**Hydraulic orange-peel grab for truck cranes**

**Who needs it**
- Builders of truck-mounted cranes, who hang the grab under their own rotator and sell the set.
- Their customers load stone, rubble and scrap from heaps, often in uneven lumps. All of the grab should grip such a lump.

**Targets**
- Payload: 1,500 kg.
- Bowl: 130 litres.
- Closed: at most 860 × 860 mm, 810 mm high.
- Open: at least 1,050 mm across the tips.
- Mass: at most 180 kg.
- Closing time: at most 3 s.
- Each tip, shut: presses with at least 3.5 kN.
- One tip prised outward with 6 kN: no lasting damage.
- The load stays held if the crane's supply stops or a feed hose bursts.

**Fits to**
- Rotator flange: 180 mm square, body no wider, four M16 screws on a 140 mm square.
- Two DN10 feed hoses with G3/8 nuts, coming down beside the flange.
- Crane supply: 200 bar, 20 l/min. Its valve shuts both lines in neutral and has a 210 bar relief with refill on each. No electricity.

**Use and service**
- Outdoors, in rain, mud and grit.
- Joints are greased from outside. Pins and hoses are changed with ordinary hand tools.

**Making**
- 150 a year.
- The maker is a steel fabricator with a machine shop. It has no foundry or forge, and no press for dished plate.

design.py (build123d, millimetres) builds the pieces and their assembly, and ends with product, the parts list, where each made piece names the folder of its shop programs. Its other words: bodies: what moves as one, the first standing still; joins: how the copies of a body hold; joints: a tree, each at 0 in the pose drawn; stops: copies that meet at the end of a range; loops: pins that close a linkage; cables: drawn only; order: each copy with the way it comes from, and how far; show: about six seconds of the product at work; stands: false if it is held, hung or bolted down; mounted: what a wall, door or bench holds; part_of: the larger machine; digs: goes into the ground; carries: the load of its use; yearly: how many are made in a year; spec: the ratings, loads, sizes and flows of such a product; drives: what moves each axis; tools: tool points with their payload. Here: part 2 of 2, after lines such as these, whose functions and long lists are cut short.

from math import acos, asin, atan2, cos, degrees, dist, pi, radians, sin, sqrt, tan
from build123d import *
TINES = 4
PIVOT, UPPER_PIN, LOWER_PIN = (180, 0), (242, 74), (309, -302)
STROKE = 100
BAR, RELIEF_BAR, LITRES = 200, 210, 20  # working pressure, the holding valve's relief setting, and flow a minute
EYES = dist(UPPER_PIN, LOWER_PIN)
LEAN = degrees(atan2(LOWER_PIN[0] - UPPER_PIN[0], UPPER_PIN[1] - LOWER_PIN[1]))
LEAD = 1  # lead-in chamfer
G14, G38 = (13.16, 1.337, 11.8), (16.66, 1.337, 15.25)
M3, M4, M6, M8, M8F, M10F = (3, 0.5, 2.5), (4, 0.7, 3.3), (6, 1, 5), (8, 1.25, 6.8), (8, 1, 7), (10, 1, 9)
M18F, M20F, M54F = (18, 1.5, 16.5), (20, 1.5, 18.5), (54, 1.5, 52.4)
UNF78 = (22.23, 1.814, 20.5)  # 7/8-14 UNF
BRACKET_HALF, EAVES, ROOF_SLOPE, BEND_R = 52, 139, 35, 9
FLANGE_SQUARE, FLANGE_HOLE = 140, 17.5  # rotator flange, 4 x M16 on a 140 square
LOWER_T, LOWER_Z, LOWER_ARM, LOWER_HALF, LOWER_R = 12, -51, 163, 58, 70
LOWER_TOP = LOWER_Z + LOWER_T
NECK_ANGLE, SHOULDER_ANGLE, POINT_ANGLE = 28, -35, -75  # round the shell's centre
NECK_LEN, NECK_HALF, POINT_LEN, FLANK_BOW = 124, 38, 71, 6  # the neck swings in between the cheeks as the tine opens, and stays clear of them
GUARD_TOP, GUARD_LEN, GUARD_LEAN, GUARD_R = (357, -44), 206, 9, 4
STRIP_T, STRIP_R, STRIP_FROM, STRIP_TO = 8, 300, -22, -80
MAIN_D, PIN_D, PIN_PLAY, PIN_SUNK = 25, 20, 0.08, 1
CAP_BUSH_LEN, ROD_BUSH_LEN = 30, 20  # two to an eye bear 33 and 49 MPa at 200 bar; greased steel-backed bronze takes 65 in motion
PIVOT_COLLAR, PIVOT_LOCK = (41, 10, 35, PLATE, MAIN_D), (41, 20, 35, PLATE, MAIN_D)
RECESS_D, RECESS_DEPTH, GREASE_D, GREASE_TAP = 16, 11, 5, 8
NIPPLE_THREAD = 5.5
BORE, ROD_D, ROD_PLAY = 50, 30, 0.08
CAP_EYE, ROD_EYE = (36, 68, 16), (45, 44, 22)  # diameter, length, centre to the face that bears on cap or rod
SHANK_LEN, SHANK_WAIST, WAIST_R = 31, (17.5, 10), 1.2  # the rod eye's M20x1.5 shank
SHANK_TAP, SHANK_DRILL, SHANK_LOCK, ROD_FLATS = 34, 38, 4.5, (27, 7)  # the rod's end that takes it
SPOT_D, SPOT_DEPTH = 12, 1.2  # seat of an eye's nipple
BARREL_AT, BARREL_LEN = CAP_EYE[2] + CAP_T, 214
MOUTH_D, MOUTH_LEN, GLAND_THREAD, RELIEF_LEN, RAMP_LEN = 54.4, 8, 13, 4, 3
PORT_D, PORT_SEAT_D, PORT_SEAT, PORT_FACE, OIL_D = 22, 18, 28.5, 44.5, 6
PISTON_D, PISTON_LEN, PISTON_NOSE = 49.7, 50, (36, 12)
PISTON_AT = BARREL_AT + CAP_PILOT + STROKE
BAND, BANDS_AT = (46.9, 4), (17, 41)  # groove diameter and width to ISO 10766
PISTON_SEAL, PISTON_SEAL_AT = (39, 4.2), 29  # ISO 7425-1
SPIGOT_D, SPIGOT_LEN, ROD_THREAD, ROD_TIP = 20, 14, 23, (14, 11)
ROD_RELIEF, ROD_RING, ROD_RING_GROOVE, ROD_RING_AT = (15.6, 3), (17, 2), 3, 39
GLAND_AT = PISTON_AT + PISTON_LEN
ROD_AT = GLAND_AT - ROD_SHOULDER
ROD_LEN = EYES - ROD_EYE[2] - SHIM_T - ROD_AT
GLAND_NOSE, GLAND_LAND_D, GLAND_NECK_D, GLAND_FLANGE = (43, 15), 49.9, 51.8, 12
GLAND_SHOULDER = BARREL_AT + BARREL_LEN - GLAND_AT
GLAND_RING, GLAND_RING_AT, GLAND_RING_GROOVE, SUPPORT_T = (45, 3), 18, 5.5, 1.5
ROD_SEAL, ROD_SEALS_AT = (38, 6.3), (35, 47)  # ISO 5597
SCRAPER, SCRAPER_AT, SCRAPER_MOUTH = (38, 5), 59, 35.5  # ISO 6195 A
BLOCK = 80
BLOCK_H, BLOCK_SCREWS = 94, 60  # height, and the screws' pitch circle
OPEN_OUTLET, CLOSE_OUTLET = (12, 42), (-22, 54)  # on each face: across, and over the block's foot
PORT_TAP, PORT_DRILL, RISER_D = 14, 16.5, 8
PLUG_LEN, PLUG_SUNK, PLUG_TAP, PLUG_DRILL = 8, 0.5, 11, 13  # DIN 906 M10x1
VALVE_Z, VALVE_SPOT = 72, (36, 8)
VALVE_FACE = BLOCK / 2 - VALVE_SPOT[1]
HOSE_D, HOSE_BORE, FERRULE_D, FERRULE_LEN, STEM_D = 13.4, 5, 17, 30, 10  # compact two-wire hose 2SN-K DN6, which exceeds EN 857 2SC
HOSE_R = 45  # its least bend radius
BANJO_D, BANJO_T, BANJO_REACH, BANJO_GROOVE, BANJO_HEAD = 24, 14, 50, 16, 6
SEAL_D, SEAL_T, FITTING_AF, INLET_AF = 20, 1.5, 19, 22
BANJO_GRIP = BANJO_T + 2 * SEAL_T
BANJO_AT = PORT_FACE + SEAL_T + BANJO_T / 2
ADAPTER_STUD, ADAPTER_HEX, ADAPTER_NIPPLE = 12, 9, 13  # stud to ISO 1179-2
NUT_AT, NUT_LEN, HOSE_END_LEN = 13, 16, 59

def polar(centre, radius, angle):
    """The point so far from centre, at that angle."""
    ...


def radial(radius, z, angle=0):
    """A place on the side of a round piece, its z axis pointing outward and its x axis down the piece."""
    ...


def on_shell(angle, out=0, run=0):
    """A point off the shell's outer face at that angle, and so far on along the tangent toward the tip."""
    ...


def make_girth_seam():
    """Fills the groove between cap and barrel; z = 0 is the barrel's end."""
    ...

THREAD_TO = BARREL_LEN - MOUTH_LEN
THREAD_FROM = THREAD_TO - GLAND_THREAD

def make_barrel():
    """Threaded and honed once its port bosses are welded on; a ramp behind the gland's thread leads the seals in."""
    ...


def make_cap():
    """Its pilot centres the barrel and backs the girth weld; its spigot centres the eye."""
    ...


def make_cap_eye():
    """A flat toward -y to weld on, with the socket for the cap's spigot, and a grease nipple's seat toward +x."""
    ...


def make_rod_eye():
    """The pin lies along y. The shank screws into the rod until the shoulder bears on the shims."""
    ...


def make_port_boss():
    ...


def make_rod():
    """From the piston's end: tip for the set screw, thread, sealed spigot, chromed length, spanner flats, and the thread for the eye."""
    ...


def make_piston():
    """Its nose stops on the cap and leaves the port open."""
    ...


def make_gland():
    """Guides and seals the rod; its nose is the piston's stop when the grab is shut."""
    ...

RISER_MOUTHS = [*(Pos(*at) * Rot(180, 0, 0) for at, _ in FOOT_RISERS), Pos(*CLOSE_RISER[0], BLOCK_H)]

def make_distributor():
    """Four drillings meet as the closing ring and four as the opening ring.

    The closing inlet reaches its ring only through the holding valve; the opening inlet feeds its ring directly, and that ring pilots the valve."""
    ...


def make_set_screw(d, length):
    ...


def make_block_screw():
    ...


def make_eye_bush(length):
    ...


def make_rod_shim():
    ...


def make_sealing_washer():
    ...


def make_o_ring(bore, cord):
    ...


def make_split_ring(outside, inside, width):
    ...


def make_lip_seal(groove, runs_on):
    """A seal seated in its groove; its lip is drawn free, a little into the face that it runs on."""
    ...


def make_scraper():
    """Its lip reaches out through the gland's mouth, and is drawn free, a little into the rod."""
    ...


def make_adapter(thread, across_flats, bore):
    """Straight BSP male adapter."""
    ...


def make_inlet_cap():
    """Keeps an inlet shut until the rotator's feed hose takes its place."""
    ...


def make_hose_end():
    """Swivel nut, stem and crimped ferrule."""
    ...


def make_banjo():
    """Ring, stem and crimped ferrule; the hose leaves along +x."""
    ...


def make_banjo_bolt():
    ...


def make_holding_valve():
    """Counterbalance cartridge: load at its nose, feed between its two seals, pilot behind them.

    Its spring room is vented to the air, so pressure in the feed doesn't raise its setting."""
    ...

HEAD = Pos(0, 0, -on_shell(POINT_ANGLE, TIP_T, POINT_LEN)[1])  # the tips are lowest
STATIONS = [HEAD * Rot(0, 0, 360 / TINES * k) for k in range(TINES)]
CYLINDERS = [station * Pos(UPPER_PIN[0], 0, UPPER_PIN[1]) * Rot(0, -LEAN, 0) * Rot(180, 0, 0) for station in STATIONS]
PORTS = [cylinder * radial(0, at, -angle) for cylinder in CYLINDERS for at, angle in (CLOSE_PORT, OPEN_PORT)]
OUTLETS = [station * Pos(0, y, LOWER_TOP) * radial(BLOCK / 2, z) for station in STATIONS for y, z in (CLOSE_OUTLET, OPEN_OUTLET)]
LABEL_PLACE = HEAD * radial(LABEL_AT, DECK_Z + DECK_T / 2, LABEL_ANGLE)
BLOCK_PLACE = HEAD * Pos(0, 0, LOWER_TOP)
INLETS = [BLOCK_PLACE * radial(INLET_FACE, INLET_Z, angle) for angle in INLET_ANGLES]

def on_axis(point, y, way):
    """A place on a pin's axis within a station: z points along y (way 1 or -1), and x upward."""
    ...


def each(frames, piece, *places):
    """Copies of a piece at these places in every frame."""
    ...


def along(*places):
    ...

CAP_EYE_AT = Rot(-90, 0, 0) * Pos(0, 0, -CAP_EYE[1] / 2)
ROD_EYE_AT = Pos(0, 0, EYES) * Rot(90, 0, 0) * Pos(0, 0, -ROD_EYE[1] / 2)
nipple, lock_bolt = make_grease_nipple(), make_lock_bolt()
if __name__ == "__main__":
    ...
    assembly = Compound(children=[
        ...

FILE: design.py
        *each(STATIONS, nipple, on_axis(PIVOT, RECESS_DEPTH - BRACKET_HALF - PIVOT_COLLAR[1], -1)),  # Pin nipple

        *each(CYLINDERS, make_barrel(), *along(BARREL_AT)),  # Barrel
        *each(CYLINDERS, make_cap(), *along(CAP_EYE[2])),  # Cap
        *each(CYLINDERS, make_girth_seam(), *along(BARREL_AT)),  # Girth seam
        *each(CYLINDERS, make_cap_eye(), CAP_EYE_AT),  # Cap eye
        *each(PORTS, make_port_boss(), *along(PORT_SEAT)),  # Port boss
        *each(CYLINDERS, make_gland(), *along(GLAND_AT)),  # Gland
        *each(CYLINDERS, make_rod(), *along(ROD_AT)),  # Rod
        *each(CYLINDERS, make_rod_eye(), *along(EYES)),  # Rod eye
        *each(CYLINDERS, make_rod_shim(), *along(ROD_AT + ROD_LEN)),  # Rod shim
        *each(CYLINDERS, make_set_screw(4, 6), radial(SHANK_WAIST[0] / 2 + 6, ROD_AT + ROD_LEN - SHANK_LOCK)),  # Rod eye screw
        *each(CYLINDERS, make_piston(), *along(PISTON_AT)),  # Piston
        *each([c * CAP_EYE_AT for c in CYLINDERS], make_eye_bush(CAP_BUSH_LEN), *along(0, CAP_EYE[1] - CAP_BUSH_LEN)),  # Cap bush
        *each([c * ROD_EYE_AT for c in CYLINDERS], make_eye_bush(ROD_BUSH_LEN), *along(0, ROD_EYE[1] - ROD_BUSH_LEN)),  # Rod bush
        *each(CYLINDERS, nipple, *(at * radial(d / 2 - SPOT_DEPTH, length / 2) for at, (d, length, _) in ((CAP_EYE_AT, CAP_EYE), (ROD_EYE_AT, ROD_EYE)))),  # Eye nipple
        *each(CYLINDERS, make_lip_seal(PISTON_SEAL, BORE), *along(PISTON_AT + PISTON_SEAL_AT)),  # Piston seal
        *each(CYLINDERS, make_split_ring(BORE - PIN_PLAY, *BAND), *along(*(PISTON_AT + z for z in BANDS_AT))),  # Guide band
        *each(CYLINDERS, make_o_ring(*ROD_RING), *along(ROD_AT + ROD_RING_AT + ROD_RING_GROOVE / 2)),  # Piston O-ring
        *each(CYLINDERS, make_lip_seal(ROD_SEAL, ROD_D), *along(*(GLAND_AT + z for z in ROD_SEALS_AT))),  # Rod seal
        *each(CYLINDERS, make_scraper(), *along(GLAND_AT + SCRAPER_AT)),  # Scraper
        *each(CYLINDERS, make_o_ring(*GLAND_RING), *along(GLAND_AT + GLAND_RING_AT + (GLAND_RING_GROOVE - SUPPORT_T) / 2)),  # Gland O-ring
        *each(CYLINDERS, make_split_ring(BORE, GLAND_RING[0], SUPPORT_T), *along(GLAND_AT + GLAND_RING_AT + GLAND_RING_GROOVE - SUPPORT_T)),  # Support ring
        *each(CYLINDERS, make_set_screw(6, 10), radial(ROD_TIP[0] / 2 + 10, PISTON_AT + PISTON_NOSE[1] / 2)),  # Piston screw
        *each(CYLINDERS, make_set_screw(3, 4), radial(GLAND_NECK_D / 2 + 4, BARREL_AT + BARREL_LEN - MOUTH_LEN / 2)),  # Gland screw

        BLOCK_PLACE * make_distributor(),  # Distributor-1
        *each([BLOCK_PLACE * mouth for mouth in RISER_MOUTHS], make_set_screw(M10F[0], PLUG_LEN), *along(-PLUG_SUNK)),  # Plug
        *each([HEAD * Pos(0, 0, LOWER_Z) * Rot(180, 0, 0)], make_block_screw(), *PolarLocations(BLOCK_SCREWS / 2, 4).locations),  # Block screw
        BLOCK_PLACE * radial(VALVE_FACE, VALVE_Z, 180) * make_holding_valve(),  # Holding valve-1
        *each(INLETS, make_adapter(G38, INLET_AF, RISER_D), Pos()),  # Inlet adapter
        *each(INLETS, make_inlet_cap(), *along(NUT_AT)),  # Inlet cap
        *each(OUTLETS, make_adapter(G14, FITTING_AF, HOSE_BORE), Pos()),  # Outlet adapter
        *each(OUTLETS, make_hose_end(), *along(NUT_AT)),  # Hose end
        *each(PORTS, make_banjo(), *along(BANJO_AT)),  # Banjo
        *each(PORTS, make_banjo_bolt(), *along(PORT_FACE + BANJO_GRIP)),  # Banjo bolt
        *each(PORTS, make_sealing_washer(), *along(PORT_FACE, PORT_FACE + SEAL_T + BANJO_T)),  # Sealing washer
    ])


# ================================================================ product
def opened(stroke):
    """The angles through which tine and barrel have swung when the rod is drawn in by stroke."""
    short, long = dist(PIVOT, UPPER_PIN), dist(PIVOT, LOWER_PIN)

    def angle(a, b, opposite):
        return degrees(acos((a * a + b * b - opposite * opposite) / (2 * a * b)))

    return (angle(short, long, EYES) - angle(short, long, EYES - stroke), angle(short, EYES - stroke, long) - angle(short, EYES, long))


def point(frame, x=0, y=0, z=0):
    return [round(v, 3) for v in (frame * Pos(x, y, z)).position]


def way(frame, x=0, y=0, z=0):
    return [round(v, 6) for v in ((frame * Pos(x, y, z)).position - frame.position).normalized()]


def heading(station, angle):
    """A direction in a station's plane, that many degrees up from outward."""
    return way(station, cos(radians(angle)), 0, sin(radians(angle)))


def thread(size, male, start, end):
    start, end = ([0, 0, v] if isinstance(v, (int, float)) else v for v in (start, end))
    return {"male": male, "d": size[0], "pitch": size[1], "from": start, "to": end}


def made(name, material, finish, *threads):
    return {name: {"folder": name.lower().replace(" ", "_"), "material": material, "finish": finish, **({"threads": list(threads)} if threads else {})}}


def fitting(name, grams, *threads):
    return {"bought": name, "material": "steel", "finish": ZINC, "grams": grams, "threads": list(threads)}


def seam(finish, grams):
    return {"bought": "MAG welding wire ISO 14341-A G3Si1, as deposited", "material": "mild steel S235", "finish": finish, "grams": grams}


def close_route():
    """A closing hose with the grab shut: a bend up from the block, a straight, and an arch over the cap eye into the banjo, both at HOSE_R."""
    start = (BLOCK / 2 + NUT_AT + HOSE_END_LEN, LOWER_TOP + CLOSE_OUTLET[1])
    r, y, z = point(HEAD.inverse() * PORTS[0], BANJO_REACH, 0, BANJO_AT)
    low, high = polar(start, HOSE_R, 90), polar((r, z), -HOSE_R, LEAN)
    rise = degrees(atan2(high[1] - low[1], high[0] - low[0]) + asin(2 * HOSE_R / dist(low, high)))
    knee, crest = polar(low, HOSE_R, rise - 90), [(polar(high, HOSE_R, angle + 90), angle) for angle in (rise / 2, -rise / 2)]
    return [(knee[0], CLOSE_OUTLET[0], knee[1], rise), *((at[0], y, at[1], angle) for at, angle in crest)]


def put(copy, direction=None, travel=0):
    return {"put": [copy], **({"from": direction, "travel": travel} if direction else {})}


S355, WEAR, C45, ALLOY, BRONZE = "structural steel S355", "wear steel 450 HB", "steel C45", "alloy steel 42CrMo4", "phosphor bronze"
RED, BLACK, ZINC = "#cc2018 paint", "black paint", "zinc steel"
AREA = pi * BORE**2 / 4
PUSH, PEAK = (round(bar / 10 * AREA, -2) for bar in (BAR, RELIEF_BAR))  # N closing; opening pulls with 64% of it
SPEED = round(LITRES * 1e6 / 60 / TINES / AREA)  # mm/s closing, all four together
PAYLOAD = 1500
TINE_SWING, BARREL_SWING = opened(STROKE)
# Hose routes over the cylinder's eye: radius, across, height, heading. The first point belongs to the head.
# A closing hose is cut to 246 between its ferrules, and arches high enough over the eye to keep its bend radius
# As the grab opens, that length bows up to 145 over the pivots at R44 or more, clear of hood, deck and eye; the routes leave the bow out
CLOSE_ROUTE = close_route()
OPEN_ROUTE = [(163, 14, 37, 50), (242, 18, 101, 0), (308, 22, 38, -74)]

pieces = {}
for name in ("Deck", "Lower plate", "Bracket", "Pivot collar", "Pivot lock collar", "Upper collar", "Upper lock collar",
             "Rib", "Guard", "Cross web", "Neck web", "Pivot tube", "Lower collar", "Lower lock collar"):
    pieces |= made(name, S355, RED)
for name in ("Shell", "Back strip", "Tip plate"):
    pieces |= made(name, WEAR, RED)
for name in ("Cap", "Cap eye", "Port boss"):
    pieces |= made(name, S355, BLACK)
pieces |= {
    **made("Rating plate", "aluminium 5052-H32", "aluminium"),
    **made("Main bush", BRONZE, "bronze"),
    **made("Main pin", ALLOY, RED),  # only its ends are painted; the ground length is bare and greased
    **made("Upper pin", ALLOY, ZINC),  # plated on the ends only, like the lower pin: the bushes run on ground steel
    **made("Lower pin", ALLOY, ZINC),
    **made("Barrel", S355, BLACK, thread(M54F, False, THREAD_TO, THREAD_FROM)),  # E355 cylinder tube
    **made("Gland", "ductile iron", BLACK, thread(M54F, True, GLAND_SHOULDER - MOUTH_LEN - GLAND_THREAD, GLAND_SHOULDER - MOUTH_LEN)),
    **made("Rod", C45, "chrome", thread(M18F, True, ROD_TIP[1], ROD_TIP[1] + ROD_THREAD - ROD_RELIEF[1]), thread(M20F, False, ROD_LEN, ROD_LEN - SHANK_TAP)),
    **made("Rod eye", C45, BLACK, thread(M20F, True, -ROD_EYE[2] - SHANK_LEN, -ROD_EYE[2] - SHANK_WAIST[1])),  # tightened to 140 Nm: 40 kN against the 25 kN pull
    **made("Piston", C45, "steel", thread(M18F, False, PISTON_LEN - SPIGOT_LEN - LEAD, PISTON_NOSE[1] - LEAD)),
    **made("Distributor", S355, ZINC),
    # The seams are no parts to fit: each is the filler wire that the welder lays there, painted with its weldment.
    "Left shell seam": seam(RED, 60),
    "Right shell seam": seam(RED, 60),
    "Strip seam": seam(RED, 37),
    "Web seam": seam(RED, 15),
    "Foot seam": seam(RED, 10),
    "Deck seam": seam(RED, 3),
    "Girth seam": seam(BLACK, 32),
    "Rivet": {"bought": "round-head grooved drive pin ISO 8746 3x8", "material": "steel", "finish": ZINC, "grams": 0.6},
    # All locking screws, the block screws, the rod eyes and the pistons go in with thread-locking adhesive; only their threads are listed
    "Main pin screw": {"bought": "ISO4026 M8x10", "finish": RED},
    "Upper pin screw": {"bought": "ISO4017 M8x16", "finish": ZINC},
    "Lower pin screw": {"bought": "ISO4017 M8x16", "finish": ZINC},
    "Piston screw": {"bought": "ISO4026 M6x10"},
    "Rod eye screw": {"bought": "ISO4026 M4x6", "finish": ZINC},
    "Rod shim": {"bought": "shim washers DIN 988 20x28, a pack 2 thick", "material": "steel", "finish": "steel", "grams": 5},
    "Gland screw": {"bought": "ISO4026 M3x4", "finish": ZINC},
    "Block screw": {"bought": "ISO10642 M8x25", "finish": ZINC},
    "Pin nipple": fitting("grease nipple DIN 71412 A M8x1", 4, thread(M8F, True, 0, -NIPPLE_THREAD)),
    "Eye nipple": fitting("grease nipple DIN 71412 A M8x1", 4, thread(M8F, True, 0, -NIPPLE_THREAD)),
    "Cap bush": {"bought": "steel-backed wrapped bronze bush ISO 3547 20x23x30", "material": BRONZE, "finish": "bronze", "grams": 24},
    "Rod bush": {"bought": "steel-backed wrapped bronze bush ISO 3547 20x23x20", "material": BRONZE, "finish": "bronze", "grams": 16},
    "Piston seal": {"bought": "double-acting piston seal ISO 7425-1 50x39x4.2", "material": "TPU", "finish": "blue plastic", "grams": 3},
    "Rod seal": {"bought": "rod seal ISO 5597 30x38x6.3", "material": "TPU", "finish": "blue plastic", "grams": 3},
    "Scraper": {"bought": "rod scraper ISO 6195 A 30x38x5/8", "material": "rubber NBR", "finish": "black rubber", "grams": 2},
    "Guide band": {"bought": "split guide ring ISO 10766 50x46.9x4", "material": "acetal (POM)", "finish": "white plastic", "grams": 1.3, "flexible": True},
    "Support ring": {"bought": "split back-up ring 45x50x1.5", "material": "PTFE", "finish": "white plastic", "grams": 1, "flexible": True},
    "Piston O-ring": {"bought": "ORING 17x2", "material": "rubber NBR"},
    "Gland O-ring": {"bought": "ORING 45x3", "material": "rubber NBR"},
    "Holding valve": fitting(f"counterbalance valve cartridge, vented to atmosphere, for cavity C-10-3, pilot ratio 3:1, 40 l/min, set to {RELIEF_BAR} bar", 220,
                             thread(UNF78, True, 0, -ADAPTER_STUD)),
    "Plug": fitting("socket pipe plug DIN 906 M10x1, with sealant", 4, thread(M10F, True, 0, -PLUG_LEN)),  # its taper is left out
    "Inlet adapter": fitting("hydraulic adapter G3/8 male-male with face seal, 400 bar", 50, thread(G38, True, 0, -ADAPTER_STUD),
                             thread(G38, True, ADAPTER_HEX, ADAPTER_HEX + ADAPTER_NIPPLE)),
    "Inlet cap": fitting("blanking cap G3/8, 400 bar", 25, thread(G38, False, 0, ADAPTER_HEX + ADAPTER_NIPPLE - NUT_AT)),
    "Outlet adapter": fitting("hydraulic adapter G1/4 male-male with face seal, 400 bar", 40, thread(G14, True, 0, -ADAPTER_STUD),
                              thread(G14, True, ADAPTER_HEX, ADAPTER_HEX + ADAPTER_NIPPLE)),
    "Hose end": fitting("crimped swivel fitting G1/4 female for DN6, 400 bar", 65, thread(G14, False, 0, ADAPTER_HEX + ADAPTER_NIPPLE - NUT_AT)),
    "Banjo": fitting("crimped banjo fitting 1/4 for DN6, 400 bar", 70),
    "Banjo bolt": fitting("banjo bolt G1/4", 35, thread(G14, True, 3 - BANJO_GRIP, -BANJO_GRIP - ADAPTER_STUD)),
    "Sealing washer": {"bought": "copper sealing washer for G1/4", "material": "copper", "finish": "copper", "grams": 2},
}

bodies, joins, joints, loops, stops, drives, tools, hoses, flows = {"head": ["Deck-1"]}, [], [], [], [], [], [], [], []
head_steps, fitting_steps, station_steps = [put("Lower plate-1")], [], []
for n, (station, cylinder) in enumerate(zip(STATIONS, CYLINDERS), 1):
    def one(*names):
        return [f"{name}-{n}" for name in names]

    def two(*names):
        return [f"{name}-{k}" for name in names for k in (2 * n - 1, 2 * n)]

    tine, barrel, rod = f"tine {n}", f"barrel {n}", f"rod {n}"
    washers = [f"Sealing washer-{4 * n - k}" for k in (3, 2, 1, 0)]
    ports, outlets = PORTS[2 * n - 2:2 * n], OUTLETS[2 * n - 2:2 * n]
    outward, right, left, up = way(station, x=1), way(station, y=1), way(station, y=-1), [0, 0, 1]
    to_rod, to_cap, front = way(cylinder, z=1), way(cylinder, z=-1), way(cylinder, x=1)

    bodies[tine] = one("Shell", "Guard", "Back strip", "Cross web", "Neck web", "Tip plate", "Pivot tube", "Lower collar", "Lower lock collar",
                       "Lower pin", "Lower pin screw", "Left shell seam", "Right shell seam", "Web seam") + two("Rib", "Main bush", "Strip seam")
    bodies[barrel] = (one("Barrel", "Cap", "Girth seam", "Cap eye", "Gland", "Scraper", "Gland O-ring", "Support ring", "Gland screw")
                      + two("Port boss", "Cap bush", "Rod seal", "Banjo", "Banjo bolt") + washers + two("Eye nipple")[:1])
    bodies[rod] = (one("Rod", "Rod eye", "Rod shim", "Rod eye screw", "Piston", "Piston seal", "Piston O-ring", "Piston screw")
                   + two("Rod bush", "Guide band") + two("Eye nipple")[1:])

    # All welds are MAG fillets or bevel welds; the beads inside head and tines, and at the cylinders' eyes and bosses, aren't drawn
    welds = [one("Barrel", "Cap"), one("Cap", "Cap eye"), *((f"Barrel-{n}", boss) for boss in two("Port boss"))]
    welds += [(f"Bracket-{n}", other) for other in ["Deck-1", "Lower plate-1", *one("Pivot collar", "Pivot lock collar", "Upper collar", "Upper lock collar")]]
    welds += [(rib, other) for rib in two("Rib") for other in one("Shell", "Guard", "Back strip", "Cross web", "Neck web", "Tip plate", "Pivot tube")]
    welds += [*zip(two("Rib"), one("Lower collar", "Lower lock collar")), one("Shell", "Tip plate"), one("Cross web", "Back strip")]
    # The neck web is welded right through to the shell, in the groove between them, and to the tube from both sides
    welds += [one("Neck web", "Shell"), one("Neck web", "Pivot tube")]
    welds += [*zip(two("Rib"), one("Left shell seam", "Right shell seam")), *zip(two("Rib"), two("Strip seam")), one("Cross web", "Web seam"),
              *((f"Bracket-{n}", bead) for bead in two("Foot seam", "Deck seam")), one("Barrel", "Girth seam")]
    joins += [[*pair, "weld"] for pair in welds]
    joins += [[bush, f"{seat}-{n}", "press"] for kind, seat in (("Main bush", "Pivot tube"), ("Cap bush", "Cap eye"), ("Rod bush", "Rod eye")) for bush in two(kind)]

    joints += [
        {"name": tine, "type": "hinge", "on": "head", "moves": tine, "at": point(station, PIVOT[0], 0, PIVOT[1]), "axis": left, "range": [0, TINE_SWING]},
        {"name": f"swing {n}", "type": "hinge", "on": "head", "moves": barrel, "at": point(cylinder), "axis": left, "range": [0, BARREL_SWING]},
        {"name": f"cylinder {n}", "type": "slide", "on": barrel, "moves": rod, "at": point(cylinder, z=GLAND_AT), "axis": to_cap, "range": [0, STROKE]}]
    loops.append({"between": [rod, tine], "at": point(cylinder, z=EYES), "axis": left})
    stops += [{"joint": f"cylinder {n}", "at": 0, "between": one("Piston", "Gland")}, {"joint": f"cylinder {n}", "at": STROKE, "between": one("Piston", "Cap")}]
    drives.append({"joint": f"cylinder {n}", "by": one("Barrel", "Piston"), "rated": PUSH, "peak": PEAK, "speed": SPEED})
    tip_r, tip_z = on_shell(POINT_ANGLE, 0, POINT_LEN)
    tools.append({"on": f"Tip plate-{n}", "at": point(station, tip_r, 0, tip_z), "payload_kg": PAYLOAD / TINES})

    for route, outlet, port, inlet in zip((CLOSE_ROUTE, OPEN_ROUTE), outlets, ports, INLETS):
        hoses.append({"d": HOSE_D, "finish": "black rubber", "through": [
            ["head", point(outlet, z=NUT_AT + HOSE_END_LEN), outward],
            *([barrel if k else "head", point(station, r, y, z), heading(station, angle)] for k, (r, y, z, angle) in enumerate(route)),
            [barrel, point(port, BANJO_REACH, 0, BANJO_AT), to_rod]]})
        flows += [{"of": "oil", "bar": BAR, "bore": 4, "in": start, "out": end} for start, end in (
            (point(inlet, z=ADAPTER_HEX), point(outlet, z=NUT_AT + HOSE_END_LEN - FERRULE_LEN)),
            (point(port, BANJO_REACH - FERRULE_LEN, 0, BANJO_AT), point(port, z=BORE / 2 - 1)))]

    head_steps += [put(f"Bracket-{n}", outward, 120), *([put("Deck-1", way(station, x=-1), 60)] if n == 1 else []),
                   *(put(copy, left, 30) for copy in one("Pivot collar", "Upper collar")),
                   *(put(copy, right, 30) for copy in one("Pivot lock collar", "Upper lock collar")),
                   *(put(bead, side, 15) for bead, side in zip(two("Foot seam", "Deck seam"), 2 * (left, right)))]
    fitting_steps += [put(copy, outward, 20) for copy in two("Outlet adapter")]
    station_steps += [
        {"group": tine, "steps": [
            put(f"Shell-{n}"), put(f"Tip plate-{n}", heading(station, POINT_ANGLE), 30),
            *(put(rib, side, 200) for rib, side in zip(two("Rib"), (left, right))), put(f"Pivot tube-{n}", right, 100),
            put(f"Neck web-{n}", outward, 200), put(f"Cross web-{n}", heading(station, STRIP_FROM), 150), put(f"Back strip-{n}", heading(station, -50), 80),
            put(f"Lower collar-{n}", left, 30), put(f"Lower lock collar-{n}", right, 30), put(f"Guard-{n}", heading(station, GUARD_LEAN), 30),
            put(f"Left shell seam-{n}", left, 200), put(f"Right shell seam-{n}", right, 200), put(f"Web seam-{n}", heading(station, STRIP_FROM), 40),
            *(put(bead, heading(station, -50), 40) for bead in two("Strip seam")),
            *(put(bush, side, 40) for bush, side in zip(two("Main bush"), (left, right)))]},
        {"group": f"gland {n}", "steps": [
            put(f"Gland-{n}"), *(put(seal, to_rod, 40) for seal in two("Rod seal") + one("Scraper")),
            *(put(ring, to_cap, 30) for ring in one("Support ring", "Gland O-ring"))]},
        {"group": f"piston {n}", "steps": [
            put(f"Piston-{n}"), put(f"Piston seal-{n}", to_cap, 40), *(put(band, side, 30) for band, side in zip(two("Guide band"), (to_cap, to_rod)))]},
        {"group": f"rod eye {n}", "steps": [
            put(f"Rod eye-{n}"), *(put(bush, side, 30) for bush, side in zip(two("Rod bush"), (left, right))),
            put(two("Eye nipple")[1], front, 20), put(f"Rod shim-{n}", to_cap, 40)]},
        {"group": rod, "steps": [
            put(f"Rod-{n}"), put(f"@rod eye {n}", to_rod, 40), put(f"Rod eye screw-{n}", front, 20),
            put(f"@gland {n}", to_cap, 130), put(f"Piston O-ring-{n}", to_cap, 50),
            put(f"@piston {n}", to_cap, 60), put(f"Piston screw-{n}", front, 20)]},
        {"group": f"cylinder {n}", "steps": [
            # The bosses go on first; the open tube is then threaded, honed and washed, and the cap closes it.
            put(f"Barrel-{n}"), *(put(boss, way(port, z=1), 20) for boss, port in zip(two("Port boss"), ports)),
            put(f"Cap-{n}", to_cap, 20), {"put": one("Girth seam"), "in_place": "poured"}, put(f"Cap eye-{n}", to_cap, 20),
            *(put(bush, side, 40) for bush, side in zip(two("Cap bush"), (right, left))), put(two("Eye nipple")[0], front, 20),
            put(f"@{rod}", to_rod, 120), put(f"Gland screw-{n}", front, 20),
            *(put(copy, way(port, z=1), 30) for k, port in enumerate(ports)
              for copy in (washers[2 * k], two("Banjo")[k], washers[2 * k + 1], two("Banjo bolt")[k]))]},
        put(f"@cylinder {n}", front, 120), put(f"Upper pin-{n}", right, 140), put(f"Upper pin screw-{n}", up, 20),
        *(put(end, outward, 20) for end in two("Hose end")),
        {"put": [f"@{tine}"], "path": [[33 * v for v in heading(station, -64)], [420 * v for v in to_rod]]},
        put(f"Main pin-{n}", right, 140), put(f"Main pin screw-{n}", up, 20), put(f"Pin nipple-{n}", left, 25),
        put(f"Lower pin-{n}", right, 120), put(f"Lower pin screw-{n}", up, 20)]

joins += [[f"Rivet-{k}", "Deck-1", "press"] for k in (1, 2)]
ALL = [f"cylinder {n}" for n in range(1, TINES + 1)]
product = {
    "name": "Hydraulic orange-peel grab, four tines",
    "yearly": 150,
    "pieces": pieces,
    "bodies": bodies,
    "joins": joins,
    "joints": joints,
    "loops": loops,
    "stops": stops,
    "drives": drives,
    "tools": tools,
    # Supply: the crane's grab section, limited to 200 bar and 20 l/min, with the usual spool that shuts both lines in neutral,
    # and on each line a port relief at 210 bar with its refill check; nothing is electric.
    # The rotator's two DN10 feed hoses come down outside the deck and run in level between the brackets, straight onto the G3/8 inlets;
    # a crowfoot spanner reaches their nuts by the same way.
    # Closing: inlet 1, holding valve (free flow), upper ring, four short hoses, cap ends.
    # Opening: inlet 2, lower ring, four long hoses, rod ends; 70 bar at most in that ring pilots the holding valve open.
    # Holding: the valve's seat locks the cap ends, also when a feed hose bursts or the crane's emergency dump stops the grab; the payload makes 44 bar.
    # Staying open: the shut spool locks the rod ends, which hold the tines up against their weight.
    # Overload: tines that are prised open lift the vented valve at 210 bar; their oil leaves by inlet 1 and the port relief, and the rod ends refill by inlet 2.
    # Tines that are pushed shut spill through the other port relief, and the cap ends refill by inlet 1.
    "cables": hoses,
    "order": [
        *head_steps,
        put("Rating plate-1", way(LABEL_PLACE, z=1), 20), {"put": ["Rivet-1", "Rivet-2"], "from": way(LABEL_PLACE, z=1), "travel": 15},
        {"group": "block", "steps": [put("Distributor-1"), *(put(f"Plug-{k}", way(mouth, z=1), 15) for k, mouth in enumerate(RISER_MOUTHS, 1))]},
        put("@block", [1, 0, 0], 340), {"put": [f"Block screw-{k}" for k in (1, 2, 3, 4)], "from": [0, 0, -1], "travel": 30},
        put("Holding valve-1", [-1, 0, 0], 60),
        *(put(f"Inlet {part}-{k}", way(inlet, z=1), 120) for part in ("adapter", "cap") for k, inlet in enumerate(INLETS, 1)),
        *fitting_steps, *station_steps],
    "show": [{"move": dict.fromkeys(ALL, STROKE), "seconds": 1.8},
             {"move": dict(zip(ALL, (35, 55, 30, 50))), "seconds": 1.8},
             {"move": dict.fromkeys(ALL, 0), "seconds": 2.4}],
    "carries": [{"on": [f"Shell-{n}" for n in range(1, TINES + 1)], "newtons": round(9.81 * PAYLOAD)}],
    "stands": False,
    "mounted": ["Deck-1"],
    "part_of": "truck crane with rotator",
    # The tines go into the heap as they swing.
    "digs": [f"{name}-{n}" for name in ("Tip plate", "Shell") for n in range(1, TINES + 1)] + [f"Rib-{n}" for n in range(1, 2 * TINES + 1)],
    "spec": {
        "size": [780, 780, 730],
        "grams": 160000,
        "mates": [["Deck-1", f"holes {FLANGE_SQUARE}"], ["Inlet adapter-1", "G3/8"], ["Inlet adapter-2", "G3/8"]],
        "loads": [{"in": "Barrel-1", "bar": RELIEF_BAR}, {"in": "Distributor-1", "bar": RELIEF_BAR},
                  {"on": "Tip plate-1", "newtons": 6000, "way": [1, 0, 0]}],
        # Shut, the lever is 74 long: 2.9 kNm, of which friction leaves 2.3.
        "work": [{"drive": "cylinder 1", "by": "fluid", "out": "tine 1", "travel": 60, "newtons": 2300000, "rated": PUSH}],
        "flows": flows},
}
